We build automated stockers and transfer vehicles for semiconductor plants, and fit each one to a single customer's site. We need a single-arm cleanroom robot that picks up boxes of 200 mm wafers by their top flange and sets them down at tools and shelves.

1. Volume: 40 a year.
2. Load: a 5 kg box. Its flange is 175 mm wide, 136 mm deep and 5 mm thick, with a notch halfway along each side. Boxes may stand 3 mm off sideways.
3. Reach: the box's centre at least 600 mm from the turning axis, moved in a straight line without turning the box.
4. Lift at least 130 mm at 150 mm/s. Turn at least 270° at 100°/s. One tool takes the box tipped by 90°.
5. Drawn in and empty, it must turn within a radius of 450 mm.
6. The base fits a bay 280 mm wide, 400 mm high and 480 mm deep, rear plugs included. It stands on bearers with M8 screws at 172 x 240 mm. Two locating holes of 6 mm, 205 mm apart, face its front 273 mm above the bearers.
7. Mass: at most 65 kg.
8. A power cut must not drop the box, nor let the lift or a tipped box sink.
9. Room of ISO class 5. We provide a 50 mm exhaust hose. No cables outside the arm.
10. Duty: 30 boxes an hour, day and night.
11. Our cabinet holds the controller and servo amplifiers (200 V three-phase) and gives 24 V.
12. Build cost: at most 24,000 euros.
13. The maker should be a machine builder with its own machining, sheet metal work, welding and painting, and suppliers for castings, forgings, extrusions, mouldings, gears, springs, printed parts and electronics.

# The design

## What 600 mm of reach does to the base

The box's centre ends up 697 mm from the column's axis, so 5 kg gives 5 x 9.81 x 0.697 = 34 N m. I estimate 60 N m more from the arm itself, so the column sees about 95 N m.

About 40 kg rides on the lift, box included. The lifting screw stands 105 mm in front of the column. With the arm to the rear, the guides therefore carry 95 + 390 N x 0.105 m, or about 140 N m.

## Getting the box out straight and back in

| Choice | Option | At the brief's limits | Result |
|---|---|---|---|
| Reach | Linear slide on the column | about 290 mm of open slot beside the boxes | loses on dust |
| | Motor at each arm joint | two more servos and reducers, carried by the arm | loses on cost and mass |
| | Two links coupled by belts | one motor, closed housings | chosen |
| Lift | Toothed belt on a 19 mm radius | 390 N x 0.019 m = 7.4 N m, so it needs a gearbox | loses |
| | Ball screw, 10 mm lead | 390 N x 0.010 m / 2π = 0.62 N m | chosen |
| Tilt | Gearhead on the pivot | 24 N m asked, 24 N m rated | no margin |
| | Gearhead behind it, gears 1.5:1 | 16 N m asked | chosen; the pivot stays hollow |
| Links | Milled from a block | link 1 starts as 412 x 246 x 124 mm, 34 kg | loses on cost |
| | Sand cast, then milled | metal only where it is needed | chosen |

Both links are 200 mm long. A still pulley of 50 teeth drives 25 at the elbow, and 22 drive 44 at the wrist. The hand then keeps its heading and moves in a straight line. At 75° from folded, the wrist is 400 x sin 75° = 386 mm out, and the box's centre 311 mm further. Folded, the hand's front corners sweep a radius of 387 mm.

If the hand is blocked with the wrist over the column, the belts feel the turn drive's 130 N m peak. At the wrist pulley's 56 mm pitch radius that is 2.3 kN. I size both belts for 2.55 kN: 8 mm pitch, 30 mm wide, carbon cord. Parked as drawn, the wrist is 104 mm behind the column's axis and the box's centre 207 mm in front. Blocked there, the forearm belt feels 130 x 311 / 207 = 195 N m, or 3.5 kN, which is too much. The controller must lower the turn drive's torque limit in such poses; how far has to be worked out. Toothed idlers on eccentrics tension the belts from inside. The forearm has one on each span, and turning them against each other squares the hand.

## What each axis asks and gets

| Axis | Needs | Has |
|---|---|---|
| Lift | 390 N, and 40 N for 1 m/s² | 400 W servo, 700 N |
| Turn | about 8.5 kg m², the motor's rotor included, to 2.06 rad/s in 0.25 s: 70 N m | 400 W servo, 1.5:1 belt, 100:1 hollow reducer: 65 N m rated, 130 N m peak |
| Shoulder | about 5 kg m², the motor's rotor included, to 1.05 rad/s in 0.25 s: 21 N m | 150 W servo, 2:1 belt, same reducer: 42 N m |
| Tilt | box 5 x 9.81 x 0.30 = 15 N m, post and hand about 9 | 100 W servo: 30 N m |
| Fingers | 2 x 12 N x 9 mm x 5.5/8 = 0.15 N m | 0.25 N m |

The reducers' own crossed-roller bearings carry column and arm, and separate crossed-roller rings carry elbow and wrist. On the lift, four runner blocks stand in two rows 82 mm apart. The 140 N m becomes 1.7 kN a row, or 0.85 kN a block, which is light work for size 20 guides, whose blocks usually carry more than 10 kN.

The tilt pinion has 18 teeth of module 2, so its tooth force is 16 N m / 0.018 m = 890 N. The gears are steel, at least 20 mm wide, and run greased in a closed case.

## A hand that holds without power

Each prong has a sprung finger whose pawl rises into the flange's notch. As it rises, it swings a retainer over the flange, 0.5 mm above it, which keeps the box in when the hand tips. A small gearmotor only opens the fingers. A motor that also held them shut could let go in a power cut.

The seat is 178 mm wide and flares to 184 mm at its mouth, so a box may stand 4.5 mm off to either side. Switches report the fingers shut or open, and a sensor over the seat reports the box. Lift and tilt servos have spring-applied brakes.

## Materials and processes at 40 a year

| Pieces | Material | Process and what it asks |
|---|---|---|
| Base plates, rear wall, carriage | aluminium 6061-T6 | milled; pockets down to 3 mm on the base's plates and rear wall |
| Front and side panels | steel DC01 | laser, side panels bent, all three welded together and painted |
| Most covers and hatches | aluminium 5052-H32 | laser; flat |
| Links | aluminium A356 | sand cast; 5 mm walls, 1° draft outside, 1.5° inside |
| Column, hubs, belt pulleys | 6061-T6 | turned; belt grooves milled |
| Wrist, post, hand | 6061-T6 | milled, edges tumbled |
| Pulley tube, tilt gears | steel 42CrMo4 | turned; gears hobbed |
| Fingers, retainers | stainless 303 | milled |
| Seat pads, cable guard | acetal | milled, turned |

Forty a year pays for simple casting patterns but not for die casting or moulding tools. Servos, reducers, guides, screw, bearings, belts and connectors are bought. The rest suits the machine builder and suppliers of the brief, except that anodising, zinc plating and blackening need a supplier too.

## Cables through every joint

No cable may show, so column, shoulder, elbow, wrist and tilt pivot are hollow. The lift's service loop rolls on a 50 mm radius, 7.7 times the 6.5 mm servo cable. About 1 m coiled in the column takes the turn, and a flat spiral in the forearm takes the elbow. The arm's cables part at round plugs on the carriage and in the drive box. The plugs pass the bores, so a belt can be changed without cutting a cable.

A fan draws air through the base into the exhaust hose, and narrow gaps seal the joints. Screwed-on covers close the base's front and side windows: through an open one a hand could reach the moving carriage, and the dust test needs them shut. Whether the fan cools the closed base is to be tested.

## Order of assembly and service

The rails go on the rear wall, and the wall on the floor plate. Lift drive, carriage and turn drive follow, then the column, and the box closes round them. The arm is built upward. Each ring hangs under its own dowelled plate, separate from the lid, so belts are timed and tensioned with the lids off. Wrist, post and hand follow. The covers of the base's front and left windows go on last, as the arm's cables are plugged in through the left one. The tilt servo comes out through a hatch in its box, and the lift belt through one in the floor.

## Check against the brief

| Target | Verdict |
|---|---|
| 5 kg | met: lift, shoulder and tilt by their rated loads, the turn's 70 N m by its 130 N m peak; hand sag to be tested |
| Flange, 3 mm off | met, 4.5 mm |
| Reach 600 mm, straight | met, 697 mm |
| Lift 130 mm, 150 mm/s | met, 150 mm and 200 mm/s |
| Turn 270°, 100°/s | met, 330° and 118°/s |
| Tip by 90° | not shown until the buyer gives the box's height: with the arm out, a box that hangs 219 mm below the hand touches link 2, and a taller one needs a longer post |
| Turning radius 450 mm | met, 387 mm |
| Bay 280 x 400 x 480 mm | met, 248 x 363 x 411 mm with pins, screw heads and rear plugs |
| Bearers and locating holes | met; the pins stand 6 mm proud, and the four screws near them are countersunk flush in the 6 mm mounting strips, as cap heads on washers would stand 7.6 mm proud and keep the pins out |
| 65 kg | estimated at 48 to 55 kg; to be weighed |
| Power cut | springs and brakes hold, to be tested; missed for the lift if its belt breaks |
| ISO class 5 | to be tested; the 50 mm hose fits |
| Supply from the cabinet | met, 200 V servos; brakes, fan, lamp and sensors on 24 V |
| No cables outside the arm | met; from below, the ends of two switch leads show in the prongs' openings |
| Round-the-clock duty | cable and belt life, and the closed base's cooling, to be tested; life of reducers, ball screw and bearings to be worked out |
| 24,000 euros | not costed; made pieces, bought parts and assembly have to be added up before release; the belt-coupled arm and cast links serve it |

Weak spots, of which I accept only the last:
- The lift's brake acts through the lift belt. The belt pulls only 0.62 N m / 0.019 m = 33 N, but if it breaks, the lift sinks. That can crush a hand, so the ball screw needs a spring-applied brake of its own, and a sensor on the screw to drop it also when the screw stops following the servo. Its torque and place, and how far the lift falls before it grips, have to be worked out, and it may cost height in the base, where the bay leaves 37 mm.
- Elbow and wrist have no encoders, so a jumped belt tooth shows only as a crooked hand, which can strike a shelf. Each of the two joints needs a switch that the controller checks whenever the arm is folded.
- The seat suits this one flange only.

I haven't yet put the second lift brake with its sensor, or the switches at elbow and wrist, into the model that follows. That holds up its release.

design.py (build123d, millimetres) builds the pieces and their assembly, and ends with product, the parts list, where each made piece names the folder of its shop programs. Its other words: bodies: what moves as one, the first standing still; joins: how the copies of a body hold; joints: a tree, each at 0 in the pose drawn; stops: copies that meet at the end of a range; loops: pins that close a linkage; couples: gears, screws, belts and cables; followers: pushed along until they touch; springs: their two ends; cables: drawn only; order: each copy with the way it comes from, and how far; show: about six seconds of the product at work; stands: false if it is held, hung or bolted down; mounted: what a wall, door or bench holds; pushed: stays until it is moved on; carries: the load of its use; yearly: how many are made in a year; spec: the ratings, loads, sizes and flows of such a product; turn: leaves its place by turning; drives: what moves each axis; tools: tool points with their payload. Part 1 of 6:

FILE: design.py
"""Shinko cleanroom carrier robot: lift, turn, belt-coupled two-link reach, wrist tilt and a latching U hand."""
import functools
import math

from build123d import *


# ---------------------------------------------------------------- screws, fits and belts
PITCH = {2: 0.4, 3: 0.5, 4: 0.7, 5: 0.8, 6: 1.0, 8: 1.25}
CLEAR = {2: 2.4, 3: 3.4, 4: 4.5, 5: 5.5, 6: 6.6, 8: 9}  # ISO 273, medium
COUNTERBORE = {4: 8, 5: 10, 6: 11}
SUNK_HEAD = 2.24  # ISO 10642: head diameter over thread diameter
FIT = 0.05  # a spigot is this much under its bore
PRESS = 0.02  # a pressed pin or bearing ring is this much over its bore
H7 = 0.03  # the seat of a crossed-roller ring is this much over the ring
K5 = 0.01  # a shaft is this much over its bearing's bore
SLIP = 0.02  # the play of a sliding fit that locates
CLINCH = {3: (4.2, 6.3, 1.5), 4: (5.4, 7.9, 2), 5: (6.4, 8.7, 2)}  # self-clinching nut: hole, body, height
BELT_TAKE_UP = 1.5  # a servo slides this far to tension its belt
LEAD_IN = 0.5
BELT_BACK, PITCH_LINE = {5: 1.7, 8: 2.2}, {5: 0.57, 8: 0.69}  # 5M and 8M toothed belts, by pitch
GROOVE = {5: (2.2, 1.6, 0.5), 8: (3.6, 2.6, 0.8)}  # their pulleys' grooves: depth, root radius, tip radius
MOTOR_PITCH, BELT_W, PULLEY_W = 5, 15, 17  # from each servo to its screw or reducer
ARM_PITCH, ARM_BELT_W, ARM_PULLEY_W = 8, 30, 32
DOWEL_D, DOWEL_L, DOWEL_HOLE = 5, 16, 9  # pressed half-way into one piece, a slip fit in the other
DOWEL_PLAY = 0.03  # of the dowels beside a spigot, which only clock the piece and back up its screws
DOWEL_SLOT = 1  # of two dowels that stand far apart, one lies in a slot that is this much longer than wide

# ---------------------------------------------------------------- pose and travel
TURN, FOLD = 6, 15  # the column's heading; link 1 stands this far behind the folded position
LIFT_STROKE, TURN_SWING, REACH_SWING, TILT_SWING, CRANK_SWING = 150, 165, 75, 90, 22

# ---------------------------------------------------------------- base box; the column stands on x = y = 0
BOX_W, BOX_H, BOX_FRONT, BOX_BACK = 240, 350, -220, 112
END_T, SHEET_T, FLANGE_W = 12, 2.5, 22
PLATE_SKIN = 3  # over the plates' lightening pockets
HALF_W, WALL_TOP = BOX_W / 2, BOX_H - END_T
WINDOW_X, WINDOW_Z, WINDOW_R = 95, (66, 203), 12
WINDOW_HOLE_X, WINDOW_HOLE_Z = 105, (62, 208)
SIDE_WINDOWS_Y, SIDE_HOLE_Y, WINDOW_COVER_T = ((-190, -37), (-25, 78)), (-200, 88), 1.5
FLANGE_SCREW_X, FLANGE_SCREW_Y = 110, (-200, -60, 80)
BLOCK_T, BLOCK_Z = 14, 218
BLOCK_FACE = BOX_FRONT - BLOCK_T
BLOCK_SCREW_X, BLOCK_SCREW_Z = 88, (250, 305)
STRIP_W, STRIP_T, STRIP_X, STRIP_SCREW_Z, STRIP_PIN_Z = 35, 6, 102.5, (236, 320), 273
COVER_X, COVER_Z, COVER_T, COVER_SCREW_X, COVER_SCREW_Z = 84, (227, 349), 1.5, 76, (235, 327)
HATCH_X, HATCH_Z = 58, (250, 310)  # the junction board lies behind the front cover
JUNCTION_SIZE, JUNCTION_HOLES, JUNCTION_Z, JUNCTION_STANDOFF, BOARD_T = (140, 56), (65, 22), 280, 20, 1.6
REAR_T = 12  # the rear wall carries the rails
REAR_Y = BOX_BACK - REAR_T
REAR_SIDE_Z = (60, 175, 290)
SOCKET_X, SOCKET_Z = 36, 296
POWER_SHELL = dict(flange=39.7, holes=31.8, barrel=34.9, rear=33.3, cut_out=34)  # shell 22 circular connector, thread 1 3/8-18
SIGNAL_SHELL = dict(flange=33.3, holes=27, barrel=28.6, rear=27, cut_out=28)  # shell 18 circular connector, thread 1 1/8-18
FAN_SIZE, FAN_T, FAN_Z, FAN_HOLES, FAN_GUARD_T, HOSE_D = 60, 15, 125, 25, 1.5, 50
FOOT_X, FOOT_Y = 86, (-200, 40)  # M8, for the host's bearers
FRAME_EARTH_AT, FLOOR_EARTH_AT, PANEL_EARTH_AT, DECK_EARTH_AT = (0, 326), (10, 92), (10, 30), (-34, -122)
LUG_T, EARTH_WASHER_T, EARTH_PATCH_D = 0.8, 1, 14  # each lug lies on a toothed washer, on a patch that is masked from the coat
JUNCTION_Y = BOX_FRONT + SHEET_T + JUNCTION_STANDOFF
POWER_D, SIGNAL_D, LEAD_D, CORE_D = 6.5, 4, 3, 1.5  # screened servo cable, signal cable, sensor lead, single core
# The lift's service loop stands between two lined clamps, one on the left panel's guide and one on the carriage. It rolls on 7.7 diameters of the servo cables
LANES = {"hand": SIGNAL_D, "lamp": LEAD_D, "home": LEAD_D, "tilt power": POWER_D, "earth": LEAD_D, "tilt encoder": SIGNAL_D, "reach encoder": SIGNAL_D,
         "reach power": POWER_D, "turn encoder": SIGNAL_D, "turn power": POWER_D}
LOOP_X, LOOP_R, WING_Y, CLAMP_Z, LANE_GAP, LANE_SQUEEZE = -77.5, 50, -66, (197, 120), 1.5, 0.4
CLAMP_SIZE, CLAMP_HOLES, CLAMP_GAP, CLAMP_LIP, LINERS, LINER_T, LINER_SQUEEZE = (75, 15, 17), 34, 11, 1.2, 4, 3, 0.6
LINER_W = sum(LANES.values()) + (len(LANES) + 1) * LANE_GAP
LOOP_Y = (WING_Y - CLAMP_GAP / 2 - 2 * LOOP_R, WING_Y - CLAMP_GAP / 2)  # its fixed and its moving leg
GUIDE_Y, GUIDE_T, GUIDE_TOP, GUIDE_SCREW_Z = LOOP_Y[0] - CLAMP_GAP / 2, 8, 285, (220, 270)
BRACKET_T, BRACKET_HOLES, WING_X = 12, 17, -44
# Everything that passes the hollow joints parts on the carriage, at round plugs that go through their bores
BREAK_Z = {"tilt power": 60, "reach power": 60, "tilt encoder": 70, "reach encoder": 84, "hand": 70, "lamp": 84}
POWER_PLUG, SIGNAL_PLUG, ROUND_PLUG_L, ROUND_PLUG_SEAT = dict(d=12, thread=12), dict(d=9.5, thread=10), 50, 17  # fine threads of pitch 1
REST_X, REST_Y, REST_Z, REST_T, REST_SCREW_X = (-113, -56), -27, (51, 93), 10, (-95, -69)
WALL_CLIP_Y, WALL_CLIP_Z, WALL_CLIP_H = (-165, -45, 45), (48, 319), 3  # hold the limit switches' leads clear of the carriage
JUNCTION_PLUGS = {"trunk": 41, "fan": 18, "lower limit": 6.5, "upper limit": -6, "home": -18.5, "lamp": -30, "hand": -47}  # along the board's lower edge
COLLAR_D, COLLAR_H, COLLAR_BORE, COLLAR_PCD = 180, 13, 164, 172

# ---------------------------------------------------------------- lift
RAIL_X, RAIL_W, RAIL_H, RAIL_Z, RAIL_PITCH, RAIL_SEAT = 80, 20, 15.5, (15, 335), 60, 1  # size 20 profile rail
RUNNER_W, RUNNER_L, RUNNER_H, RUNNER_HOLES, RUNNER_Z = 42, 69, 28, 16, (55, 137)
RAIL_SCREW_Z = [RAIL_Z[0] + 10 + k * RAIL_PITCH for k in range(6)]
RAIL_Y = REAR_Y + RAIL_SEAT
SLIDE_Y = RAIL_Y - RUNNER_H
SLIDE_T, SLIDE_X, SLIDE_Z = 12, 104, 28
DECK_Z, DECK_T = 160, 12
DECK_TOP = DECK_Z + DECK_T
DECK_SCREW_X = (-50, -18, 18, 50)
GUSSET_T, GUSSET_TOE, GUSSET_FOOT, GUSSET_SCREW_Z, GUSSET_SCREW_Y = 10, -4, 70, (88, 140), (8, 36)
SCREW_Y, LIFT_MOTOR_Y = -105, -170  # 65 apart for a 250 mm belt
BALL_SCREW_D, BALL_SCREW_LEAD, NUT_PCD, SUPPORT_PCD = 16, 10, 38, 44
PILLAR_D, PILLAR_L, MOTOR_PLATE_T = 12, 26, 8
LIFT_PLATE_Z = END_T + PILLAR_L
LIFT_PLATE_TOP = LIFT_PLATE_Z + MOTOR_PLATE_T
LIFT_PILLARS = [(x, y) for x in (-38, 38) for y in (-195, -112)]
LIFT_BELT_Z = 24
BELT_HATCH_X, BELT_HATCH_Y, BELT_HATCH_T, BELT_HATCH_SCREW = 31, (LIFT_MOTOR_Y - 34, SCREW_Y + 26), 2, (40, -154)
LIFT_SLACK = 4.5  # the servo slides this far in, and the belt comes off the plain screw pulley through the hatch, with the carriage down on its bumpers
BUMPER_D, BUMPER_H, BUMPER_X = 12, 14, 95
SUPPORT_FLANGE, SUPPORT_H, NUT_FLANGE = 10, 27, 10
TOP_SEAT, TOP_BEARING_W, TOP_FLOAT = 26, 8, 1  # the screw's upper bearing, a 6000, slides in its seat as the screw warms
FLAG_T, FLAG_H, FLAG_Z, FLAG_SCREW_PITCH, FLAG_GAP = 6, 28, 96, 10, 1.5
SWITCH_H, SWITCH_SPOT = 7, 13  # a flat switch senses on its top, this far from its screw
LIMIT_X = -SLIDE_X - FLAG_T / 2
LIMIT_Z = (FLAG_Z - FLAG_H / 2 - 1 - SWITCH_SPOT, FLAG_Z + FLAG_H / 2 + LIFT_STROKE + 1 + SWITCH_SPOT)  # they trip 1 past the stroke, 1 before the bumpers
TIE_Z, TIE_W, TIE_T, ENCODER_SCREWS = (124, 166), 4.8, 1.3, [(25, 0), (19, -17)]

# ---------------------------------------------------------------- servos and reducers
SERVO_60 = dict(side=60, pilot=50, pcd=70, screw=5, flange=8, shaft=14, reach=30)  # 60 mm servo face
SERVO_40 = dict(side=40, pilot=30, pcd=46, screw=4, flange=6, shaft=8, reach=25)  # 40 mm servo face
LIFT_MOTOR_L, TURN_MOTOR_L, REACH_MOTOR_L, TILT_MOTOR_L = 150, 96, 100, 122
KEYS = {8: (3, 1.2), 10: (3, 1.2), 14: (5, 2)}  # shaft: key width, and height above the shaft (DIN 6885)
REDUCER_D, REDUCER_FLANGE, REDUCER_PCD, REDUCER_PILOT = 110, 16, 102, 70  # size 25 hollow-shaft strain wave unit
OUTPUT_D, OUTPUT_H, OUTPUT_PCD, OUTPUT_PILOT = 85, 32, 77, 60
INPUT_D, INPUT_BORE, INPUT_END, INPUT_PCD = 38, 29, -24, 33.5
INPUT_TEETH, MOTOR_TEETH, SMALL_TEETH, INPUT_SEAT = 36, 24, 18, 7
INPUT_BELT_Z = INPUT_END + INPUT_SEAT - PULLEY_W / 2
RATIO = 100
TURN_MOTOR_AT, TURN_PILLARS = (66, -53), [(38, -90), (96, -90), (96, -16)]
TURN_PLATE_Z = DECK_Z - PILLAR_L - MOTOR_PLATE_T
STOP_D, STOP_L, TURN_STOP_R, STOP_ANGLE, HOME_AT = 12, 36, 65, -45, (-66, -38)
# The turn's stop is a lever between two urethane blocks, which are held by their backs and have room to bulge upward and to both sides
STOP_LEVER_X, STOP_LEVER_W, STOP_LEVER_T, LEVER_PIN_D, LEVER_PIN_L = (58, 120), 12, 15, 8, 26
BUFFER_X, BUFFER_SIZE, BUFFER_SQUEEZE, BRIDGE_SIZE, BRIDGE_HOLES, BRIDGE_GATE = 87, (22, 18, 12), 0.2, (28, 74, 18), (7, 30.5), 21

# ---------------------------------------------------------------- column
COLUMN_D, COLUMN_BORE, COLUMN_SEAT, COLUMN_Z = 162, 152, 154, (192, 444)
PLUG_D, PLUG_T, FOOT_RECESS, CAP_BORE = COLUMN_SEAT - 0.1, 16, 3, 90  # foot and cap that close the column
FOOT_Z, CAP_Z = DECK_TOP + OUTPUT_H - FOOT_RECESS, COLUMN_Z[1] - PLUG_T
FOOT_WEB = 11
COLUMN_SCREWS, COLUMN_SINK, COLUMN_SCREW_Z, COLUMN_THREAD = 12, 0.3, 8, 14  # M5, up from the underside of foot and cap
FOOT_START, CAP_START, FOOT_EARTH_AT = 0, 15, (12, -47)
REACH_Z = CAP_Z + 2 - REDUCER_FLANGE
LONG_PILLAR_L, REACH_MOTOR_X, REACH_PILLAR_PCD = 52, -50.4, 132
LONG_PILLAR_D, SPIGOT_D, SPIGOT_L, SPIGOT_SEAT = 15, 10, 3, 3.5  # the pillars' spigots centre the reach plate under the cap
REACH_PLATE_Z = CAP_Z - LONG_PILLAR_L - MOTOR_PLATE_T
NUT_SLOT, NUT_SLOT_OUT, NUT_SINK = (16, 7.2), 2, 2  # the reach servo's M4 nuts slide in slots that hold their flats and keep the screws' tips under the belt
TUBE_D, TUBE_BORE, TUBE_FLANGE, TUBE_FLANGE_T, TUBE_PCD = 25, 18, 46, 6, 36
GUARD_BORE, GUARD_L, GUARD_FLANGE_T = 21, 84, 4
# Seven cables rise on the column's axis, arch over and wind down to their tie: 1 m of free length takes the turn, at about 170 degrees a metre
COIL_D, COIL_R, COIL_Z, COIL_ARCH_Z, COIL_ANGLES, COIL_POST_R = 15, (55, 61), (259, 229), 314, (-45, 495), 46
DISC_D, DISC_T, DISC_BORE, DISC_PCD = 354, 6, 94, 132
DISC_BUSH_D, DISC_BUSH_FLANGE, DISC_BUSH_T, DISC_SINK = 8, 14, 1, 1.5  # steel bushes take the screws' force off the acrylic

# ---------------------------------------------------------------- arm; each link's x runs from its first joint to its second
LINK_L = 200
SHOULDER_R, ELBOW_R, WRIST_R = 123, 89, 77
LINK1_Z, LINK1_H, LINK_GAP, LINK2_H = 453, 124, 3, 102
LINK2_Z = LINK1_Z + LINK1_H + LINK_GAP
DRAFT, INNER_DRAFT, LINK_WALL, LINK_FLOOR, PAD_H, RIB_T, RIB_H = 1, 1.5, 5, 5, 14, 6, 12
LID_T, LID_SKIN, LID_RIM, LID_GAP, LID_SCREW_IN, LID_BOSS_R = 10, 3, 3, 0.2, 9.5, 5
LID_SCREW_ANGLES, FLANK_SCREW = ((100, 140, 180, 220, 260), (-68, -34, 0, 34, 68)), 128  # bosses round each end, and one along each side
PLATE_X, PLATE_GAP = 124, 0.4  # beyond the lid, a dowelled plate carries the next joint's ring
SHOULDER_PAD_R, ELBOW_PAD_R, HUB_D, HUB_BORE, HUB_TOP = 64, 44, 62, 46, 51
TUBE_SEAT, TUBE_BEARING_W, TUBE_SHIM_T = 52, 15, 1  # a 6205 takes the arm belt's pull: 3.8 kN at the turn drive's peak, against 7.8 kN static
SHOULDER_STOP_R, SHOULDER_RIM_D, SHOULDER_BOSS_D, PULLEY_PIN_L, STOP_SLEEVE = 47, 108, 66, 50, (22, 16)
ARM_TEETH, FOREARM_TEETH = (50, 25), (22, 44)  # 2 : 1, then 1 : 2, for straight travel
ARM_PULLEY_Z = 42  # underside of the teeth above each link's underside
# Toothed idlers inside the belts, so that no belt is bent backwards. On their eccentrics they set the arm belt's path from 709.4 to 714.4 and the forearm belt's
# from 676.3 to 686.2. The forearm has one on each span: turned against each other, they square the hand to its line of travel by 2 degrees either way
IDLER_TEETH, IDLER_HUB_D, IDLER_H, IDLER_THROW, IDLER_BOSS_R, IDLER_FLANGE = 22, 25, 42, 5, 14, 3
IDLERS_1, IDLERS_2, IDLER_Z = [(92, 48)], [(88, 37.4), (88, -37.4)], ARM_PULLEY_Z - 3
BOSS_FLAT_IN, BOSS_FLAT_Z = 13.5, ARM_PULLEY_Z - 2  # link 2's two side bosses are milled flat, so that the belt passes them at the idlers' full throw
CABLE_POST_AT, CABLE_POST_D, CABLE_POST_H, BUNDLE_D, BUNDLE_TIE_Z = ((76, 0), (37, -66)), 12, (78, 62), 13, (62, 50)  # each link's harness is tied to a post
LINK_EARTH_AT = ((*CABLE_POST_AT[0], CABLE_POST_H[0]), (112, 0, PAD_H))
# Over the forearm belt the harness lies in a flat spiral on a tray: 0.9 m from tie to tie takes the elbow, at 170 degrees a metre
TRAY_D, TRAY_BORE, TRAY_T, TRAY_Z, TRAY_POSTS = 144, 44, 3, 76.5, [(44, 0), (-28, 48.5), (-28, -48.5)]
SPIRAL_R, SPIRAL_ANGLES, SPIRAL_EYE = (50, -CABLE_POST_AT[1][1]), (-180, 270), 20
RING_D, RING_BORE, RING_T, RING_PCDS = 120, 55, 15, (65, 105)  # RU85 crossed-roller ring
RING_SINK = 5.4
RING_TOP = 1 - LID_T  # below a link's top
JOINT_D, JOINT_T, JOINT_SINK = 78, 14, 7
SPINDLE_D, SPINDLE_TIP, SPINDLE_BORE, SPINDLE_FOOT, SPINDLE_FOOT_T, SPINDLE_PCDS = 40, 38, 20, 70, 8, (56, 29)
SPINDLE_Z = PAD_H - 2
SPINDLE_WINDOW = (SPINDLE_FOOT_T + 1, SPINDLE_FOOT_T + 29)
SPINDLE_L = LINK2_Z - LINK1_Z + ARM_PULLEY_Z + 3 - SPINDLE_Z
# Two keys hold the shoulder pulley's angle on its tube, and a locking bush above them takes out their play
BUSH_D, BUSH_L, TUBE_KEY, TUBE_KEY_DEEP = 47, 22, (22, 6, 4), 2.2
SHOULDER_WEB_Z, SHOULDER_TOP = HUB_TOP + TUBE_SHIM_T, ARM_PULLEY_Z + ARM_PULLEY_W
TUBE_L, TUBE_KEY_Z = (LINK1_Z + z - REACH_PLATE_Z for z in (SHOULDER_TOP + BUSH_L, (SHOULDER_WEB_Z + SHOULDER_TOP) / 2))
KEYWAY_SPAN = TUBE_D + 2 * (TUBE_KEY[2] - TUBE_KEY_DEEP + 0.1)
LAMP_AT, LAMP_Z, LAMP_PLATE, LAMP_PLATE_T, LAMP_SCREWS = 112, 59, (130, 94), 2, (57.5, 38)
LAMP_SIZE, LAMP_H, LAMP_BASE_T, LAMP_BASE_RIM, LENS_SCREW_X, LENS_SEAT, LENS_EYE_D = (102, 47), 26, 2, 1.5, 33, 19, 22
LAMP_WINDOW, LAMP_WINDOW_X = (48, 56), -18

# ---------------------------------------------------------------- wrist; z from the top of link 2, the hand points to -y
WRIST_RING_D, WRIST_RING_BORE, WRIST_RING_T, WRIST_RING_PCD = 149, 104, 5, 128
WRIST_DISC_D, WRIST_DISC_Z, WRIST_X, WRIST_Y, WRIST_CORNER, WRIST_TOP = 152, (5.5, 15), (-43, 74), 57, 48, 75
SADDLE_T, SADDLE_X, SADDLE_R, SADDLE_SCREWS = 8, 45, 35, [(-12, -51), (24, -51), (-28, 49), (24, 49)]
SADDLE_COLLAR_R, SADDLE_COLLAR_X, EAR_D = 44, -19, 16
SADDLE_TOP = WRIST_TOP + SADDLE_T
TILT_AT, DRIVE_AT = (-92, 62), (-10, 118)  # (y, z) of the pivot and of the gearhead
CASE_X, CASE_FLOOR, CASE_R, CASE_BACK, CASE_BROW, CASE_TOP, CASE_LID_T = (-110, -61), -66, 34, 26, 124, 149, 3
BARREL_END, STUB_D, STUB_END = -41.5, 50, -10
CASE_SCREWS = [(-36, 38), (15, 52), (17, 80), (-58, 116)]  # all clear of the gears
CASE_LID_SCREWS = [(-121, 98), (-52, 33), (-2, 33), (21, 96), (-82, 132)]
CABLE_PORT, PORT_D, HAND_CABLE_D = (-9, 47), 16, 5
DUCT_BORE, DUCT_WALL, DUCT_GAP, DUCT_COLLAR, DUCT_SCREWS, INSERT_D, INSERT_L = 13, 1.5, 2, 30, [(-108, 52), (-108, 72)], 4, 6
GEARHEAD_D, GEARHEAD_NOSE, GEARHEAD_NECK, GEARHEAD_PCD = 79, 63, 56, 71  # size 17 strain wave gearhead, rated 24 N m
GEARHEAD_X, GEARHEAD_FLANGE_X, GEARHEAD_SHAFT = (-54, 16), (WRIST_X[0], -27), 42
MODULE, PRESSURE_ANGLE, BACKLASH, GEAR_X, GEAR_W = 2, 20, 0.05, -82.5, 20  # greased spur gears, which the hand's weight keeps on one flank
PINION_TEETH, IDLE_TEETH, PIVOT_TEETH = 18, 30, 27
PINION_BORE, PINION_HUB, PINION_L, PINION_W, KEY_PLAY = 14, 26, 30, 21, 0.3
STUD_D, STUD_COLLAR, STUD_DEEP, STUD_LAND, IDLE_SEAT, IDLE_BEARING_W = 15, 20, 22, 24, 32, 9  # the idle gear runs on two 6002 bearings, which slide on to its stud
PIVOT_D, PIVOT_BORE, PIVOT_END, PIVOT_FLANGE, PIVOT_PCDS, PIVOT_FACE = 30, 16, -80, 48, (39, 23), -3
PIVOT_SEAT, PIVOT_BEARING_W, KEEPER_T, KEEPER_PCD = 42, 7, 2.5, 51  # 6806 bearings
SHIM_T = 0.5  # chosen so that the outer rings stand 0.04 proud: keeper and pivot gear then preload the pair
TILT_STOP_R, TILT_STOP_D, PIVOT_DOWEL_D = 29.5, 5, 4
BOX_X, BOX_Y, BOX_TOP, BOX_WALL, BOX_FLOOR, BOX_LID_T = (45, 171), (-40, 30), 205, 3, 8, 2
BOX_SCREWS, BOX_PORT, BOX_PORT_D, EARTH_AT = [(54, -26), (59, -4)], (58, 18), 20, (137, 12)
# The tilt servo goes in and out through the box's end, whose hatch has three screws
BOX_END_T, SERVO_GAP, SERVO_SOCKET_H, SERVO_HATCH_Y, SERVO_HATCH_Z, SERVO_HATCH_SCREWS = 6, 2, 5, (-35, 25), (93, 159), [(19, 99), (19, 153), (-29, 153)]
BOX_LID_SCREWS = [(BOX_X[0] + 37, SADDLE_TOP + 6), (BOX_X[0] + 7, BOX_TOP - 7), (BOX_X[1] - 7, SADDLE_TOP + 6), (BOX_X[1] - 7, BOX_TOP - 7)]
HAND_BOARD_SIZE, HAND_BOARD_HOLES, HAND_BOARD_AT, HAND_BOARD_Y = (76, 42), (34, 17), (108, 167), -28
HAND_PLUGS, HAND_PLUG_ROW = {"harness": -24, "hand": 10}, -9  # on the hand board

# ---------------------------------------------------------------- post; origin on the tilt axis
POST_X, POST_R, POST_BACK, POST_H, HEAD_X, HEAD_T = 40, 33, 20, 204, 132, 15
POST_WEB, POST_RECESS = 7, 52
POST_COVER_X, POST_COVER_Z, POST_SCREW_X, POST_SCREW_Z = 32, (3, 146), 25.5, (10, 140)
SIDE_COVER_T, SIDE_COVER_R, SIDE_COVER_Y, SIDE_COVER_TOP = 5, 32, (-19, 19), 180
SIDE_COVER_SCREWS = [(0, -28), (0, 173), (-10, 36), (10, 36)]
BOSS_D, BOSS_L, BOSS_AT = 32, 29, (-4, 149)
HAND_BOLTS = [(x, y) for x in (-80, 80) for y in (12, 36)]  # from the T-head's front face
HAND_DOWELS, RISER_AT, RISER_D, POST_PLUG_Z, POST_PLUG_L = [(-80, 24), (80, 24)], (14, 33), 13, 86, 40

# ---------------------------------------------------------------- hand; origin under it, on the T-head's front face
HAND_TIP, HAND_BACK, HAND_T, ROOT_T, ROOT_Y = -242, POST_R + POST_BACK, 18, 28, -75
GAP_X, GAP_Y, SEAT_X, SEAT_Y, LEDGE_T = 65, -118, 89, -95, 4
UNDER_T, UNDER_X, UNDER_Y, HAND_SIDE_SCREW = 2, (94, 124), (-146, -60, -1), (-24, 7)
UNDER_SCREWS = [(s * x, y) for s in (-1, 1) for x, y in ((118, -125), (99, -125), (118, -13))] + [(0, -50)]
OPENING_X, OPENING_Y, PRONG_ROOF, ROOT_ROOF = (91, 119), (-207, -149), 14, 24
FINGER_X, FINGER_Y, FINGER_Z, FINGER_T, FINGER_TIP, FINGER_HUB, PAWL_Z = 106, -186, 7, 6, 74, 5.5, 11.5
SHAFT_D, SHAFT_FLAT, BEARING_Y, BEARING_W, BEARING_SCREW = 4, 0.5, (-193.2, -57), 8, 6
LEVER_Y, LEVER_R, CRANK_R, ROD_T, PIN_D = -39, 8, 5.5, 2, 3
CRANK_Z = FINGER_Z + LEVER_R
ROD_L = math.hypot(FINGER_X, CRANK_R)
BRACKET_Y, BRACKET_SCREW_X, GEARMOTOR_D, GEARMOTOR_L = (-28, -22), 14, 16, 44
SPRING_X, SPRING_D, SPRING_WIRE, SPRING_Z, SPRING_FREE, SPRING_COILS = 9, 4.6, 0.55, (3.7, 16), 16, 7
FINGER_SWING, LEVER_W, LEVER_CORNER = 15, 9, 3
LEVER_STOP_X = round(FINGER_X - (LEVER_W / 2 - LEVER_CORNER) * math.cos(math.radians(FINGER_SWING)) - LEVER_R * math.sin(math.radians(FINGER_SWING)) - LEVER_CORNER, 1)
# Each latch switch looks down on its finger, 12 from the shaft: 0.5 away when shut, 2.5 when a badly seated flange holds the pawl down, 3.6 when open
SENSOR_AT, LATCH_SWITCH_W, LATCH_SWITCH_Y, LATCH_GAP, PRONG_HOLES = (94, -172), 6, (-16.5, 9.5), 0.5, [(96, -225), (84, -172)]
OPEN_SENSOR_AT = (-17.5, -40.5)  # sees the crank when the fingers are open
# The seat takes the 175 x 136 x 5 top flange of the fab's own 200 mm wafer box, with a notch in each side; it is no SEMI E47.1 flange
# A ball stud on each finger swings a retainer over the flange as the pawl rises, and back behind the seat's wall as it drops
RETAINER_Y, RETAINER_T, RETAINER_HUB, RETAINER_PIN_D, BALL_D = -197, 3, 12, 4, 4
NOSE_AT, NOSE_D, NOSE_Z, NOSE_ROOT = (-19, -21), 8, (12.5, 15.5), 21  # from the retainer's pivot
NOTCH_X, NOTCH_Y, FLARE = 105, (-228, -209), (3, 9)
PADS, PAD_SIZE, PAD_RAMP = [(s * 74, y) for s in (-1, 1) for y in (-225, -122)], (14, 20, 3), (6, 2.5)
BAR_T, BAR_SCREWS = 7, [(x, -106) for x in (-57, 0, 57)]
STALK_W, STALK_Z, STALK_FOOT, HEAD_D, HEAD_Z = 46, (52, 63), (-5, 45), 62, 49
SENSOR_SIZE, SENSOR_HOLES, CABLE_WAY_DEEP = (12, 26, 6), (10, 17), 8.5  # its holes lie this far behind its lens
STALK_SCREWS, STALK_PORT, STALK_LID_SCREWS = [(x, y) for x in (-14, 14) for y in (4, 32)], (0, 34), [(x, y) for x in (-14, 14) for y in (-140, 18)]
FACE_D, FACE_T, LENS_HOLE_D = 58, 3, 12
FACE_SPIGOT_D, FACE_SPIGOT_H, FACE_SCREW_X = 44, 6, 15

# the outward direction of a face
FACES = {"+Z": (0, 0, 1), "-Z": (0, 0, -1), "+Y": (0, 1, 0), "-Y": (0, -1, 0), "+X": (1, 0, 0), "-X": (-1, 0, 0)}
DOWNWARD, UPWARD = (Align.CENTER, Align.CENTER, Align.MAX), (Align.CENTER, Align.CENTER, Align.MIN)
CENTRE = [(0, 0)]


# ================================================================ features
def on(face, at, spots=CENTRE):
    """Places on a face, z pointing out of it. Spots are (x, y), (x, z) or (y, z)."""
    point = {"Z": lambda u, v: (u, v, at), "Y": lambda u, v: (u, at, v), "X": lambda u, v: (at, u, v)}[face[1]]
    return [Location(Plane(point(*s), x_dir=(0, 1, 0) if face[1] == "X" else (1, 0, 0), z_dir=FACES[face])) for s in spots]


def polar(r, angle, centre=(0, 0)):
    return centre[0] + r * math.cos(math.radians(angle)), centre[1] + r * math.sin(math.radians(angle))


def circle_of(pcd, count, start=0, centre=(0, 0)):
    return [polar(pcd / 2, start + 360 * k / count, centre) for k in range(count)]


def grid(us, vs):
    return [(u, v) for u in us for v in vs]


def both(size, middle=0):
    return middle - size, middle + size


def round_about(r, z, start):
    """Places round the column, z pointing outward."""
    return [Rot(0, 0, start + 360 * k / COLUMN_SCREWS) * on("+X", r, [(0, z)])[0] for k in range(COLUMN_SCREWS)]


def level(z):
    return Plane.XY.offset(z)


def facing(y):
    """A sketch plane with x and z, which extrudes to -y."""
    return Plane.XZ.offset(-y)


def side(x):
    """A sketch plane with y and z, which extrudes to +x."""
    return Plane.YZ.offset(x)


def patch(us, vs, r=0, mode=Mode.ADD):
    """A rectangle between limits."""
    with Locations((sum(us) / 2, sum(vs) / 2)):
        w, h = abs(us[1] - us[0]), abs(vs[1] - vs[0])
        RectangleRounded(w, h, r, mode=mode) if r else Rectangle(w, h, mode=mode)


def discs(spots, d, mode=Mode.ADD):
    with Locations(*spots):
        Circle(d / 2, mode=mode)


def slots(spots, d, travel, angle=0):
    with Locations(*spots):
        SlotCenterToCenter(travel, d, rotation=angle, mode=Mode.SUBTRACT)


def corners(sketch, spots):
    """The sketch's vertices nearest to the spots."""
    return [sketch.vertices().sort_by_distance(s)[0] for s in spots]


def inside_corner(sketch, vertex):
    """True where the outline turns into the sketch, so that a mill leaves a radius."""
    return sum(sketch.face().is_inside(Vector(vertex) + Vector(polar(0.5, a))) for a in range(5, 360, 10)) > 19


def boss(places, d, height):
    with Locations(*places):
        Cylinder(d / 2, height, align=UPWARD)


def bore(places, d, depth, lead=0):
    with Locations(*places):
        Cylinder(d / 2, depth, align=DOWNWARD, mode=Mode.SUBTRACT)
        if lead:
            Cone(d / 2, d / 2 + lead, lead, align=DOWNWARD, mode=Mode.SUBTRACT)


def tapped(places, size, depth):
    """A blind thread, drilled three pitches deeper."""
    bore(places, size, depth)
    bore(places, round(size - PITCH[size], 1), depth + 3 * PITCH[size])


def counterbored(places, size, depth, sink):
    bore(places, CLEAR[size], depth)
    bore(places, COUNTERBORE[size], sink)


def countersunk(places, size, depth):
    bore(places, CLEAR[size], depth, (SUNK_HEAD * size - CLEAR[size]) / 2)


def hole_and_slot(z, dowels, depth):
    """Seats for two dowels in an underside: a reamed hole locates the piece, and a slot that points at it clocks it."""
    (x0, y0), (x1, y1) = dowels
    bore(on("-Z", z, dowels[:1]), DOWEL_D + SLIP, depth)
    with BuildSketch(level(z)) as slot:
        with Locations(dowels[1]):
            SlotCenterToCenter(DOWEL_SLOT, DOWEL_D + SLIP, rotation=math.degrees(math.atan2(y1 - y0, x1 - x0)))
    extrude(slot.sketch, depth, mode=Mode.SUBTRACT)


def turned(profile, lead=LEAD_IN):
    """Revolves (diameter, z) corners about z, with a lead-in chamfer on every outside edge."""
    points = [(d / 2, z) for d, z in profile]
    sense = sum(a[0] * b[1] - b[0] * a[1] for a, b in zip(points, points[1:] + points[:1]))
    with BuildSketch() as section:
        Polygon(*(points if sense > 0 else points[::-1]), align=None)
        outside = [b for a, b, c in zip(points[-1:] + points, points, points[1:] + points[:1])
                   if b[0] and sense * ((b[0] - a[0]) * (c[1] - b[1]) - (b[1] - a[1]) * (c[0] - b[0])) > 0
                   and min(math.dist(a, b), math.dist(b, c)) > 2 * lead]
        if lead and outside:
            chamfer(corners(section, outside), lead)
    revolve(Plane.XZ * section.sketch, Axis.Z)


def sleeve(d, inside, z0, z1):
    return [(inside, z0), (d, z0), (d, z1), (inside, z1)]


def tip_d(teeth, pitch=MOTOR_PITCH):
    return round(teeth * pitch / math.pi - 2 * PITCH_LINE[pitch], 2)


def third_corner(a, b, from_a, from_b):
    """The point at these distances from a and b, on the right of the way from a to b."""
    span = math.dist(a, b)
    return polar(from_a, math.degrees(math.atan2(b[1] - a[1], b[0] - a[0]) - math.acos((from_a ** 2 + span ** 2 - from_b ** 2) / (2 * from_a * span))), a)


def groove_centres(teeth, pitch):
    """Of a groove's root arc, which lies on +x, and of the arc that rounds the tooth's tip beside it."""
    (deep, root, tip), r = GROOVE[pitch], tip_d(teeth, pitch) / 2
    hollow = (r - deep + root, 0)
    return Vector(hollow), Vector(third_corner(hollow, (0, 0), root + tip, r - tip + 0.01))


def belt_grooves(teeth, z, width, pitch=MOTOR_PITCH):
    (_, root, tip), (hollow, crest) = GROOVE[pitch], groove_centres(teeth, pitch)
    flank, rim = hollow + (crest - hollow).normalized() * root, crest + crest.normalized() * tip
    with BuildSketch(level(z)) as section:
        with BuildLine():
            RadiusArc(hollow - (root, 0), flank, root)
            RadiusArc(flank, rim, -tip)
            Polyline(rim, rim + (1, 0), (rim.X + 1, 0))
            mirror(about=Plane.XZ)
        make_face()
    groove = extrude(section.sketch, width, dir=(0, 0, 1), mode=Mode.PRIVATE)
    with PolarLocations(0, teeth):
        add(groove, mode=Mode.SUBTRACT)


def pitch_r(teeth):
    return MODULE * teeth / 2


def gear_d(teeth):
    return MODULE * (teeth + 2)


def gear_teeth(teeth, z, width):
    """Cuts the gaps between involute teeth; a tooth stands on +x."""
    def involute(r):
        angle = math.acos(base / r)
        return math.degrees(math.tan(angle) - angle)

    base, root = pitch_r(teeth) * math.cos(math.radians(PRESSURE_ANGLE)), pitch_r(teeth) - 1.25 * MODULE
    half_gap, outside = 90 / teeth + math.degrees(BACKLASH / 2 / pitch_r(teeth)) - involute(pitch_r(teeth)), gear_d(teeth) / 2 + 0.2
    radii = [base + (outside - base) * (k / 5) ** 1.5 for k in range(6)]
    feet = [polar(root, a) for a in both(half_gap)]
    with BuildSketch(level(z)) as section:
        with BuildLine():
            flanks = [Spline(*[polar(r, s * (half_gap + involute(r))) for r in radii]) for s in (-1, 1)]
            Polyline(flanks[0] @ 0, *feet, flanks[1] @ 0)
            Polyline(flanks[0] @ 1, (outside + 1, 0), flanks[1] @ 1)
        make_face()
        fillet(corners(section, feet), min(0.5 * MODULE, 0.9 * (base - root)))
    gap = extrude(section.sketch, width, dir=(0, 0, 1), mode=Mode.PRIVATE)
    with PolarLocations(0, teeth, 180 / teeth):
        add(gap, mode=Mode.SUBTRACT)


# ================================================================ hole patterns that two pieces share
FLANGE_SCREWS = grid(both(FLANGE_SCREW_X), FLANGE_SCREW_Y)
REAR_EDGE_SCREWS = grid(both(FLANGE_SCREW_X), [REAR_Y + REAR_T / 2])
REAR_SIDE_SCREWS = grid([REAR_Y + REAR_T / 2], REAR_SIDE_Z)
SIDE_HOLES, FRONT_HOLES = grid(SIDE_HOLE_Y, WINDOW_HOLE_Z), grid(both(WINDOW_HOLE_X), WINDOW_HOLE_Z)
GUIDE_SCREWS = grid([GUIDE_Y - GUIDE_T / 2], GUIDE_SCREW_Z)
CLAMP_SCREWS = [grid(both(CLAMP_HOLES, LOOP_X), [z]) for z in CLAMP_Z]
LOOP_BRACKET_SCREWS, REST_SCREWS = grid(both(BRACKET_HOLES, LOOP_X), [WING_Y + BRACKET_T / 2]), grid(REST_SCREW_X, [REST_Y + REST_T / 2])
LANE_X = {name: LOOP_X - LINER_W / 2 + sum(list(LANES.values())[:k]) + (k + 1) * LANE_GAP + d / 2 for k, (name, d) in enumerate(LANES.items())}
BREAK_PLUGS = {name: POWER_PLUG if LANES[name] == POWER_D else SIGNAL_PLUG for name in BREAK_Z}
HOME_PORT = (LANE_X["home"], HOME_AT[1])
BRIDGE_SCREWS, LEVER_PIN_AT = grid(both(BRIDGE_HOLES[0], BUFFER_X), both(BRIDGE_HOLES[1])), polar(STOP_LEVER_X[1], STOP_ANGLE)
BLOCK_SCREWS, STRIP_SCREWS = grid(both(BLOCK_SCREW_X), BLOCK_SCREW_Z), grid(both(STRIP_X), STRIP_SCREW_Z)
COVER_SCREWS = grid(both(COVER_SCREW_X), COVER_SCREW_Z)
JUNCTION_SCREWS = grid(both(JUNCTION_HOLES[0]), both(JUNCTION_HOLES[1], JUNCTION_Z))
SOCKETS = grid(both(SOCKET_X), [SOCKET_Z])
SOCKET_SCREWS = [s for (x, z), shell in zip(SOCKETS, (POWER_SHELL, SIGNAL_SHELL)) for s in grid(both(shell["holes"] / 2, x), both(shell["holes"] / 2, z))]
FAN_SCREWS = grid(both(FAN_HOLES), both(FAN_HOLES, FAN_Z))
RAIL_SCREWS = grid(both(RAIL_X), RAIL_SCREW_Z)
RUNNERS = grid(both(RAIL_X), RUNNER_Z)
RUNNER_SCREWS = [s for x, z in RUNNERS for s in grid(both(RUNNER_HOLES, x), both(RUNNER_HOLES, z))]
BUMPERS = grid(both(BUMPER_X - 10), [SLIDE_Y - SLIDE_T / 2])
DECK_SCREWS = grid(DECK_SCREW_X, [SLIDE_Y - SLIDE_T / 2]) + grid(both(RAIL_X), GUSSET_SCREW_Y)
GUSSET_SCREWS = grid(both(RAIL_X), GUSSET_SCREW_Z)
NUT_SCREWS, SUPPORT_SCREWS = circle_of(NUT_PCD, 4, 45, (0, SCREW_Y)), circle_of(SUPPORT_PCD, 4, 45, (0, SCREW_Y))
LIFT_MOTOR_SCREWS = circle_of(SERVO_60["pcd"], 4, 45, (0, LIFT_MOTOR_Y))
TURN_MOTOR_SCREWS = circle_of(SERVO_60["pcd"], 4, 45, TURN_MOTOR_AT)
REACH_MOTOR_SCREWS = circle_of(SERVO_40["pcd"], 2, -45, (REACH_MOTOR_X, 0))
REACH_PILLARS = circle_of(REACH_PILLAR_PCD, 3)
CASE_RING, OUTPUT_RING, INPUT_RING = circle_of(REDUCER_PCD, 8, 22.5), circle_of(OUTPUT_PCD, 8, 22.5), circle_of(INPUT_PCD, 4, 45)
BELT_HATCH_SCREWS = grid(both(BELT_HATCH_SCREW[0]), BELT_HATCH_SCREW[1:])
TUBE_RING, DISC_RING, COLLAR_RING = circle_of(TUBE_PCD, 4, 45), circle_of(DISC_PCD, 6, 30), circle_of(COLLAR_PCD, 4)
TUBE_DOWELS, COIL_POST, FOOT_PIN_AT = circle_of(TUBE_PCD, 2, 90), polar(COIL_POST_R, COIL_ANGLES[1]), polar(TURN_STOP_R, STOP_ANGLE + 180)
INNER_RING, JOINT_RING, OUTER_RING = circle_of(RING_PCDS[0], 8), circle_of(RING_PCDS[0], 8, 22.5), circle_of(RING_PCDS[1], 8, 22.5)
SPINDLE_FOOT_RING, SPINDLE_TOP_RING = circle_of(SPINDLE_PCDS[0], 4, 45), circle_of(SPINDLE_PCDS[1], 4, 45)
SPINDLE_FOOT_DOWELS, SPINDLE_TOP_DOWELS = circle_of(SPINDLE_PCDS[0], 2, 90), circle_of(SPINDLE_PCDS[1], 2, 90)
WRIST_RING_SCREWS = circle_of(WRIST_RING_PCD, 4, 50)
SHOULDER_STOPS = [polar(SHOULDER_STOP_R, a) for a in both(REACH_SWING + 23, 180)]
LAMP_HOLES = grid(both(LAMP_SCREWS[0]), both(LAMP_SCREWS[1]))
GEARHEAD_SCREWS = circle_of(GEARHEAD_PCD, 6, 30, DRIVE_AT)
KEEPER_RING = circle_of(KEEPER_PCD, 3, 90)
PIVOT_FLANGE_RING, PIVOT_END_RING = circle_of(PIVOT_PCDS[0], 6), circle_of(PIVOT_PCDS[1], 2, 60) + circle_of(PIVOT_PCDS[1], 2, 120)
PIVOT_FLANGE_DOWELS, PIVOT_END_DOWELS = circle_of(PIVOT_PCDS[0], 2, 30), circle_of(PIVOT_PCDS[1], 2)
IDLE_AT = third_corner(TILT_AT, DRIVE_AT, pitch_r(PIVOT_TEETH + IDLE_TEETH), pitch_r(PINION_TEETH + IDLE_TEETH))
IDLER_SCREWS_1, IDLER_SCREWS_2 = ([(x - IDLER_THROW, y) for x, y in idlers] for idlers in (IDLERS_1, IDLERS_2))
FLAG_SCREWS = grid([SLIDE_Y - SLIDE_T / 2], both(FLAG_SCREW_PITCH / 2, FLAG_Z))
RETAINER_PINS, FACE_SCREWS = grid((FINGER_X, -FINGER_X), [RETAINER_Y]), grid(both(FACE_SCREW_X), [FINGER_Y])
POST_SCREWS = grid(both(POST_SCREW_X), POST_SCREW_Z)
HAND_BOARD_SCREWS = grid(both(HAND_BOARD_HOLES[0], HAND_BOARD_AT[0]), both(HAND_BOARD_HOLES[1], HAND_BOARD_AT[1]))
BEARING_SCREWS = grid(both(FINGER_X - BEARING_SCREW), BEARING_Y)
SENSORS = grid(both(SENSOR_AT[0]), [SENSOR_AT[1]])
BRACKET_SCREWS = grid(both(BRACKET_SCREW_X), [sum(BRACKET_Y) / 2])


# ================================================================ base box
def belt_hatch_outline(grow=0):
    with BuildSketch() as outline:
        patch(both(BELT_HATCH_X + 2 + grow), (BELT_HATCH_Y[0] - 4 - grow, BELT_HATCH_Y[1] + 4 + grow), 11 + grow)
        patch(both(BELT_HATCH_SCREW[0] + 8 + grow), both(12 + grow, BELT_HATCH_SCREW[1]), 11 + grow)
    return outline.sketch


def make_bottom_plate():
    with BuildPart() as plate:
        with BuildSketch():
            patch(both(HALF_W - 2), (BOX_FRONT + 1, BOX_BACK), 3)
            patch(both(BELT_HATCH_X), BELT_HATCH_Y, 11, Mode.SUBTRACT)
        extrude(amount=END_T)
        extrude(belt_hatch_outline(0.3), BELT_HATCH_T, mode=Mode.SUBTRACT)
        with BuildSketch():  # lightening pockets underneath
            patch(both(100), (-71, 26), 11)
            patch(both(72), (32, 85), 11)
            for s in (-1, 1):
                patch((s * 52, s * 100), (-186, -77), 11)
        extrude(amount=END_T - PLATE_SKIN, mode=Mode.SUBTRACT)
        countersunk(on("-Z", 0, FLANGE_SCREWS + REAR_EDGE_SCREWS), 5, END_T)
        bore(on("+Z", END_T, LIFT_PILLARS + BUMPERS), 5, END_T)
        bore(on("-Z", 0, grid(both(FOOT_X), FOOT_Y)), 8, END_T)
        bore(on("-Z", 0, BELT_HATCH_SCREWS), 3, END_T)
        bore(on("-Z", 0, [FLOOR_EARTH_AT]), 4, END_T)
    return plate.part


def make_belt_hatch():
    """Flush in the bottom plate"""
    with BuildPart() as hatch:
        extrude(belt_hatch_outline(), BELT_HATCH_T)
        countersunk(on("-Z", 0, BELT_HATCH_SCREWS), 3, BELT_HATCH_T)
    return hatch.part


def make_top_plate():
    with BuildPart() as plate:
        with BuildSketch():
            patch(both(HALF_W), (BLOCK_FACE, BOX_BACK))
            Circle(COLLAR_BORE / 2 + 1, mode=Mode.SUBTRACT)
        extrude(amount=END_T)
        with BuildSketch():  # lightening pockets underneath; the turn's stop rises into the one on the right
            patch(both(100), (-212, -128), 11)
            patch((-100, -22), (-122, -20), 11)
            patch((22, 100), (-122, -20), 11)
            for s in (-1, 1):
                patch((s * 22, s * 74), (60, 98), 11)
        extrude(amount=END_T - PLATE_SKIN, mode=Mode.SUBTRACT)
        bore(on("-Z", 0, [(0, SCREW_Y)]), TOP_SEAT + SLIP, TOP_BEARING_W + TOP_FLOAT, LEAD_IN)
        tapped(on("-Z", 0, BUMPERS), 5, 7)
        bore(on("+Z", END_T, FLANGE_SCREWS + REAR_EDGE_SCREWS), CLEAR[5], END_T)
        bore(on("+Z", END_T, COLLAR_RING), CLEAR[3], END_T)
    return plate.part


def make_front_panel():
    with BuildPart() as panel:
        with BuildSketch(facing(0)):
            patch(both(HALF_W), (END_T, WALL_TOP))
            patch(both(WINDOW_X), WINDOW_Z, WINDOW_R, Mode.SUBTRACT)
            patch(both(HATCH_X), HATCH_Z, 6, Mode.SUBTRACT)
        extrude(amount=-SHEET_T)
        bore(on("-Y", 0, FRONT_HOLES), CLINCH[4][0], SHEET_T)
        bore(on("-Y", 0, BLOCK_SCREWS), CLEAR[6], SHEET_T)
        bore(on("-Y", 0, JUNCTION_SCREWS), CLEAR[3], SHEET_T)
    return panel.part

def side_panel():
    """As on the left: its outer face on x = 0, with flanges turned inward at top and bottom."""
    with BuildPart() as panel:
        with BuildSketch(facing(BOX_FRONT + SHEET_T)) as channel:
            patch((0, FLANGE_W), (END_T, WALL_TOP))
            patch((SHEET_T, FLANGE_W), (END_T + SHEET_T, WALL_TOP - SHEET_T), mode=Mode.SUBTRACT)
            fillet(corners(channel, [(0, END_T), (0, WALL_TOP)]), 2 * SHEET_T)
            fillet(corners(channel, [(SHEET_T, END_T + SHEET_T), (SHEET_T, WALL_TOP - SHEET_T)]), SHEET_T)
        extrude(amount=BOX_FRONT + SHEET_T - BOX_BACK)
        with BuildSketch(side(0)):
            for ys in SIDE_WINDOWS_Y:
                patch(ys, WINDOW_Z, WINDOW_R)
            for zs in ((END_T, END_T + 8), (WALL_TOP - 8, WALL_TOP)):  # the flanges stop short of the rear wall
                patch((REAR_Y - 1, BOX_BACK), zs)
        extrude(amount=FLANGE_W, mode=Mode.SUBTRACT)
        bore(on("-X", 0, SIDE_HOLES), CLINCH[4][0], SHEET_T)
        bore(on("-X", 0, REAR_SIDE_SCREWS), CLEAR[5], SHEET_T)
        flange_holes = grid([HALF_W - FLANGE_SCREW_X], FLANGE_SCREW_Y)
        bore(on("+Z", WALL_TOP, flange_holes) + on("-Z", END_T, flange_holes), CLINCH[5][0], SHEET_T)
    return panel.part


def make_left_panel():
    with BuildPart() as panel:
        add(side_panel())
        bore(on("-X", 0, GUIDE_SCREWS + [PANEL_EARTH_AT]), CLEAR[4], SHEET_T)
    return panel.part


def make_right_panel():
    with BuildPart() as panel:
        mirror(side_panel(), Plane.YZ)
    return panel.part


def make_window_cover():
    """Shuts the front window"""
    with BuildPart() as cover:
        with BuildSketch(facing(0)):
            patch(both(WINDOW_HOLE_X + 7), (WINDOW_HOLE_Z[0] - 7, WINDOW_HOLE_Z[1] + 7), 4)
            discs(FRONT_HOLES, CLEAR[4], Mode.SUBTRACT)
        extrude(amount=WINDOW_COVER_T)
    return cover.part


def make_side_cover():
    """Shuts the windows of one side"""
    with BuildPart() as cover:
        with BuildSketch(side(0)):
            patch((SIDE_HOLE_Y[0] - 7, SIDE_HOLE_Y[1] + 7), (WINDOW_HOLE_Z[0] - 7, WINDOW_HOLE_Z[1] + 7), 4)
        extrude(amount=WINDOW_COVER_T)
        bore(on("+X", WINDOW_COVER_T, SIDE_HOLES), CLEAR[4], WINDOW_COVER_T)
    return cover.part


def make_rear_wall():
    inner = HALF_W - SHEET_T
    with BuildPart() as wall:
        with BuildSketch(facing(0)):
            patch(both(inner), (END_T, WALL_TOP))
            discs([(0, FAN_Z)], FAN_SIZE - 3, Mode.SUBTRACT)
            discs(SOCKETS[:1], POWER_SHELL["cut_out"], Mode.SUBTRACT)
            discs(SOCKETS[1:], SIGNAL_SHELL["cut_out"], Mode.SUBTRACT)
        extrude(amount=-REAR_T)
        with BuildSketch(facing(0)):  # the rails lie against the shoulders of these seats
            for x in both(RAIL_X):
                patch(both(RAIL_W / 2 + FIT, x), (END_T, WALL_TOP))
        extrude(amount=-RAIL_SEAT, mode=Mode.SUBTRACT)
        with BuildSketch(facing(0)):  # lightening pockets
            patch(both(65), (24, FAN_Z - 35), 11)
            patch(both(65), (FAN_Z + 35, SOCKET_Z - 22), 11)
            for s in (-1, 1):
                patch((s * 35, s * 65), both(31, FAN_Z), 11)
                for zs in ((92, REAR_SIDE_Z[1] - 8), (REAR_SIDE_Z[1] + 8, 252)):
                    patch((s * 94, s * 113), zs, 9.2)
        extrude(amount=PLATE_SKIN - REAR_T, mode=Mode.SUBTRACT)
        bore(on("-Y", 0, RAIL_SCREWS), 5, REAR_T)
        bore(on("-Y", 0, FAN_SCREWS + [FRAME_EARTH_AT]), 4, REAR_T)
        bore(on("-Y", 0, SOCKET_SCREWS), 3, REAR_T)
        tapped(on("-Y", 0, grid([LIMIT_X], LIMIT_Z)), 3, 6)
        ends = grid(both(FLANGE_SCREW_X), [REAR_T / 2])
        tapped(on("+Z", WALL_TOP, ends) + on("-Z", END_T, ends), 5, 10)
        tapped(on("+X", inner, grid([REAR_T / 2], REAR_SIDE_Z)) + on("-X", -inner, grid([REAR_T / 2], REAR_SIDE_Z)), 5, 11)
    return wall.part


def make_mounting_block():
    with BuildPart() as block:
        with BuildSketch(facing(0)):
            patch(both(HALF_W), (BLOCK_Z, WALL_TOP))
            patch(both(HATCH_X + 11), (HATCH_Z[0] - 12, HATCH_Z[1] + 12), 11, Mode.SUBTRACT)
        extrude(amount=BLOCK_T)
        bore(on("+Y", 0, BLOCK_SCREWS + STRIP_SCREWS), 6, BLOCK_T)
        bore(on("+Y", 0, grid(both(STRIP_X), [STRIP_PIN_Z])), 6 - PRESS, BLOCK_T)
        bore(on("+Y", 0, COVER_SCREWS), 5, BLOCK_T)
    return block.part


def make_mounting_strip():
    with BuildPart() as strip:
        with BuildSketch(facing(0)):
            patch(both(STRIP_W / 2), (BLOCK_Z, BOX_H), 1)
            discs([(0, STRIP_PIN_Z)], 6.2, Mode.SUBTRACT)
        extrude(amount=STRIP_T)
        countersunk(on("-Y", -STRIP_T, grid([0], STRIP_SCREW_Z)), 6, STRIP_T)  # flush, so that the pins reach the host's holes
    return strip.part


def make_front_cover():
    with BuildPart() as cover:
        with BuildSketch(facing(0)):
            patch(both(COVER_X), COVER_Z, 1)
            discs(COVER_SCREWS, CLEAR[5], Mode.SUBTRACT)
        extrude(amount=COVER_T)
    return cover.part


def make_collar():
    with BuildPart() as collar:
        turned([(COLLAR_BORE, 0), (COLLAR_D - 2, 0), (COLLAR_D - 2, 3), (COLLAR_D, 3), (COLLAR_D, COLLAR_H), (COLLAR_BORE, COLLAR_H)])
        tapped(on("-Z", 0, COLLAR_RING), 3, 9)
    return collar.part


def make_harness_clamp():
    """A bridge, which its screws draw down on a stack of rubber liners; a lip on each side keeps them in."""
    with BuildPart() as clamp:
        Box(*CLAMP_SIZE, align=UPWARD)
        Box(LINER_W + 2 * FIT, CLAMP_SIZE[1], CLAMP_GAP - CLAMP_LIP, align=UPWARD, mode=Mode.SUBTRACT)
        with BuildSketch():
            RectangleRounded(LINER_W + 2 * FIT, LINERS * LINER_T + 2 * FIT, 1.6)
        extrude(amount=CLAMP_GAP, mode=Mode.SUBTRACT)
        bore(on("-Z", 0, grid(both(CLAMP_HOLES), [0])), CLEAR[3], CLAMP_SIZE[2])
    return clamp.part


def make_clamp_liner():
    """A rubber comb; stacked face about, the combs close round each cable."""
    with BuildPart() as liner:
        with BuildSketch():
            Rectangle(LINER_W, CLAMP_GAP + LINER_SQUEEZE)
            for name, d in LANES.items():
                slots([(LANE_X[name] - LOOP_X, CLAMP_GAP / 2)], d - LANE_SQUEEZE, CLAMP_GAP, 90)
        extrude(amount=LINER_T / 2, both=True)
    return liner.part


def make_loop_guide():
    """Stands on the left panel; it carries the service loop's fixed end, and backs that leg as it grows."""
    wall, edge, foot = SHEET_T - HALF_W, LOOP_X + CLAMP_SIZE[0] / 2, CLAMP_Z[0] - CLAMP_SIZE[1] / 2
    with BuildPart() as guide:
        with BuildSketch(facing(0)) as outline:
            patch((wall, edge), (foot, GUIDE_TOP))
            fillet(outline.vertices().group_by(Axis.X)[-1], 2)
        extrude(amount=GUIDE_T)
        with BuildSketch(facing(-GUIDE_T)):
            patch((wall + 16, edge - 4), (foot + CLAMP_SIZE[1] + 2, GUIDE_TOP - 4), 11)
        extrude(amount=PLATE_SKIN - GUIDE_T, mode=Mode.SUBTRACT)
        bore(on("+Y", 0, CLAMP_SCREWS[0]), 3, GUIDE_T)
        tapped(on("-X", wall, grid([-GUIDE_T / 2], GUIDE_SCREW_Z)), 4, 11)
    return guide.part


def board(size, holes):
    with BuildPart() as laminate:
        with BuildSketch():
            Rectangle(*size)
            discs(grid(both(holes[0]), both(holes[1])), 3.2, Mode.SUBTRACT)
        extrude(amount=BOARD_T)
    return laminate.part


def make_junction_board():
    return board(JUNCTION_SIZE, JUNCTION_HOLES)


def make_hand_board():
    return board(HAND_BOARD_SIZE, HAND_BOARD_HOLES)


# ================================================================ lift and turn
def make_pillar():
    with BuildPart() as pillar:
        turned(sleeve(PILLAR_D, CLEAR[5], 0, PILLAR_L))
    return pillar.part


def make_long_pillar():
    """With a spigot at each end."""
    d, ends = SPIGOT_D - SLIP, (-SPIGOT_L, LONG_PILLAR_L + SPIGOT_L)
    with BuildPart() as pillar:
        turned([(CLEAR[5], ends[0]), (d, ends[0]), (d, 0), (LONG_PILLAR_D, 0), (LONG_PILLAR_D, LONG_PILLAR_L), (d, LONG_PILLAR_L), (d, ends[1]), (CLEAR[5], ends[1])])
    return pillar.part


def make_lift_plate():
    with BuildPart() as plate:
        with BuildSketch() as outline:
            patch(both(46), (LIFT_MOTOR_Y - 34, SCREW_Y + 1), 6)
            patch(both(28), (SCREW_Y - 20, SCREW_Y + 27), 6)
            fillet(corners(outline, grid(both(28), [SCREW_Y + 1])), 8)
            with Locations((0, (LIFT_SLACK - BELT_TAKE_UP) / 2)):
                slots([(0, LIFT_MOTOR_Y)], SERVO_60["pilot"] + 2 * FIT, LIFT_SLACK + BELT_TAKE_UP, 90)
                slots(LIFT_MOTOR_SCREWS, CLEAR[5], LIFT_SLACK + BELT_TAKE_UP, 90)
        extrude(amount=MOTOR_PLATE_T)
        bore(on("+Z", MOTOR_PLATE_T, [(0, SCREW_Y)]), 28, MOTOR_PLATE_T, LEAD_IN)
        bore(on("+Z", MOTOR_PLATE_T, SUPPORT_SCREWS), 4, MOTOR_PLATE_T)
        bore(on("+Z", MOTOR_PLATE_T, LIFT_PILLARS), CLEAR[5], MOTOR_PLATE_T)
    return plate.part
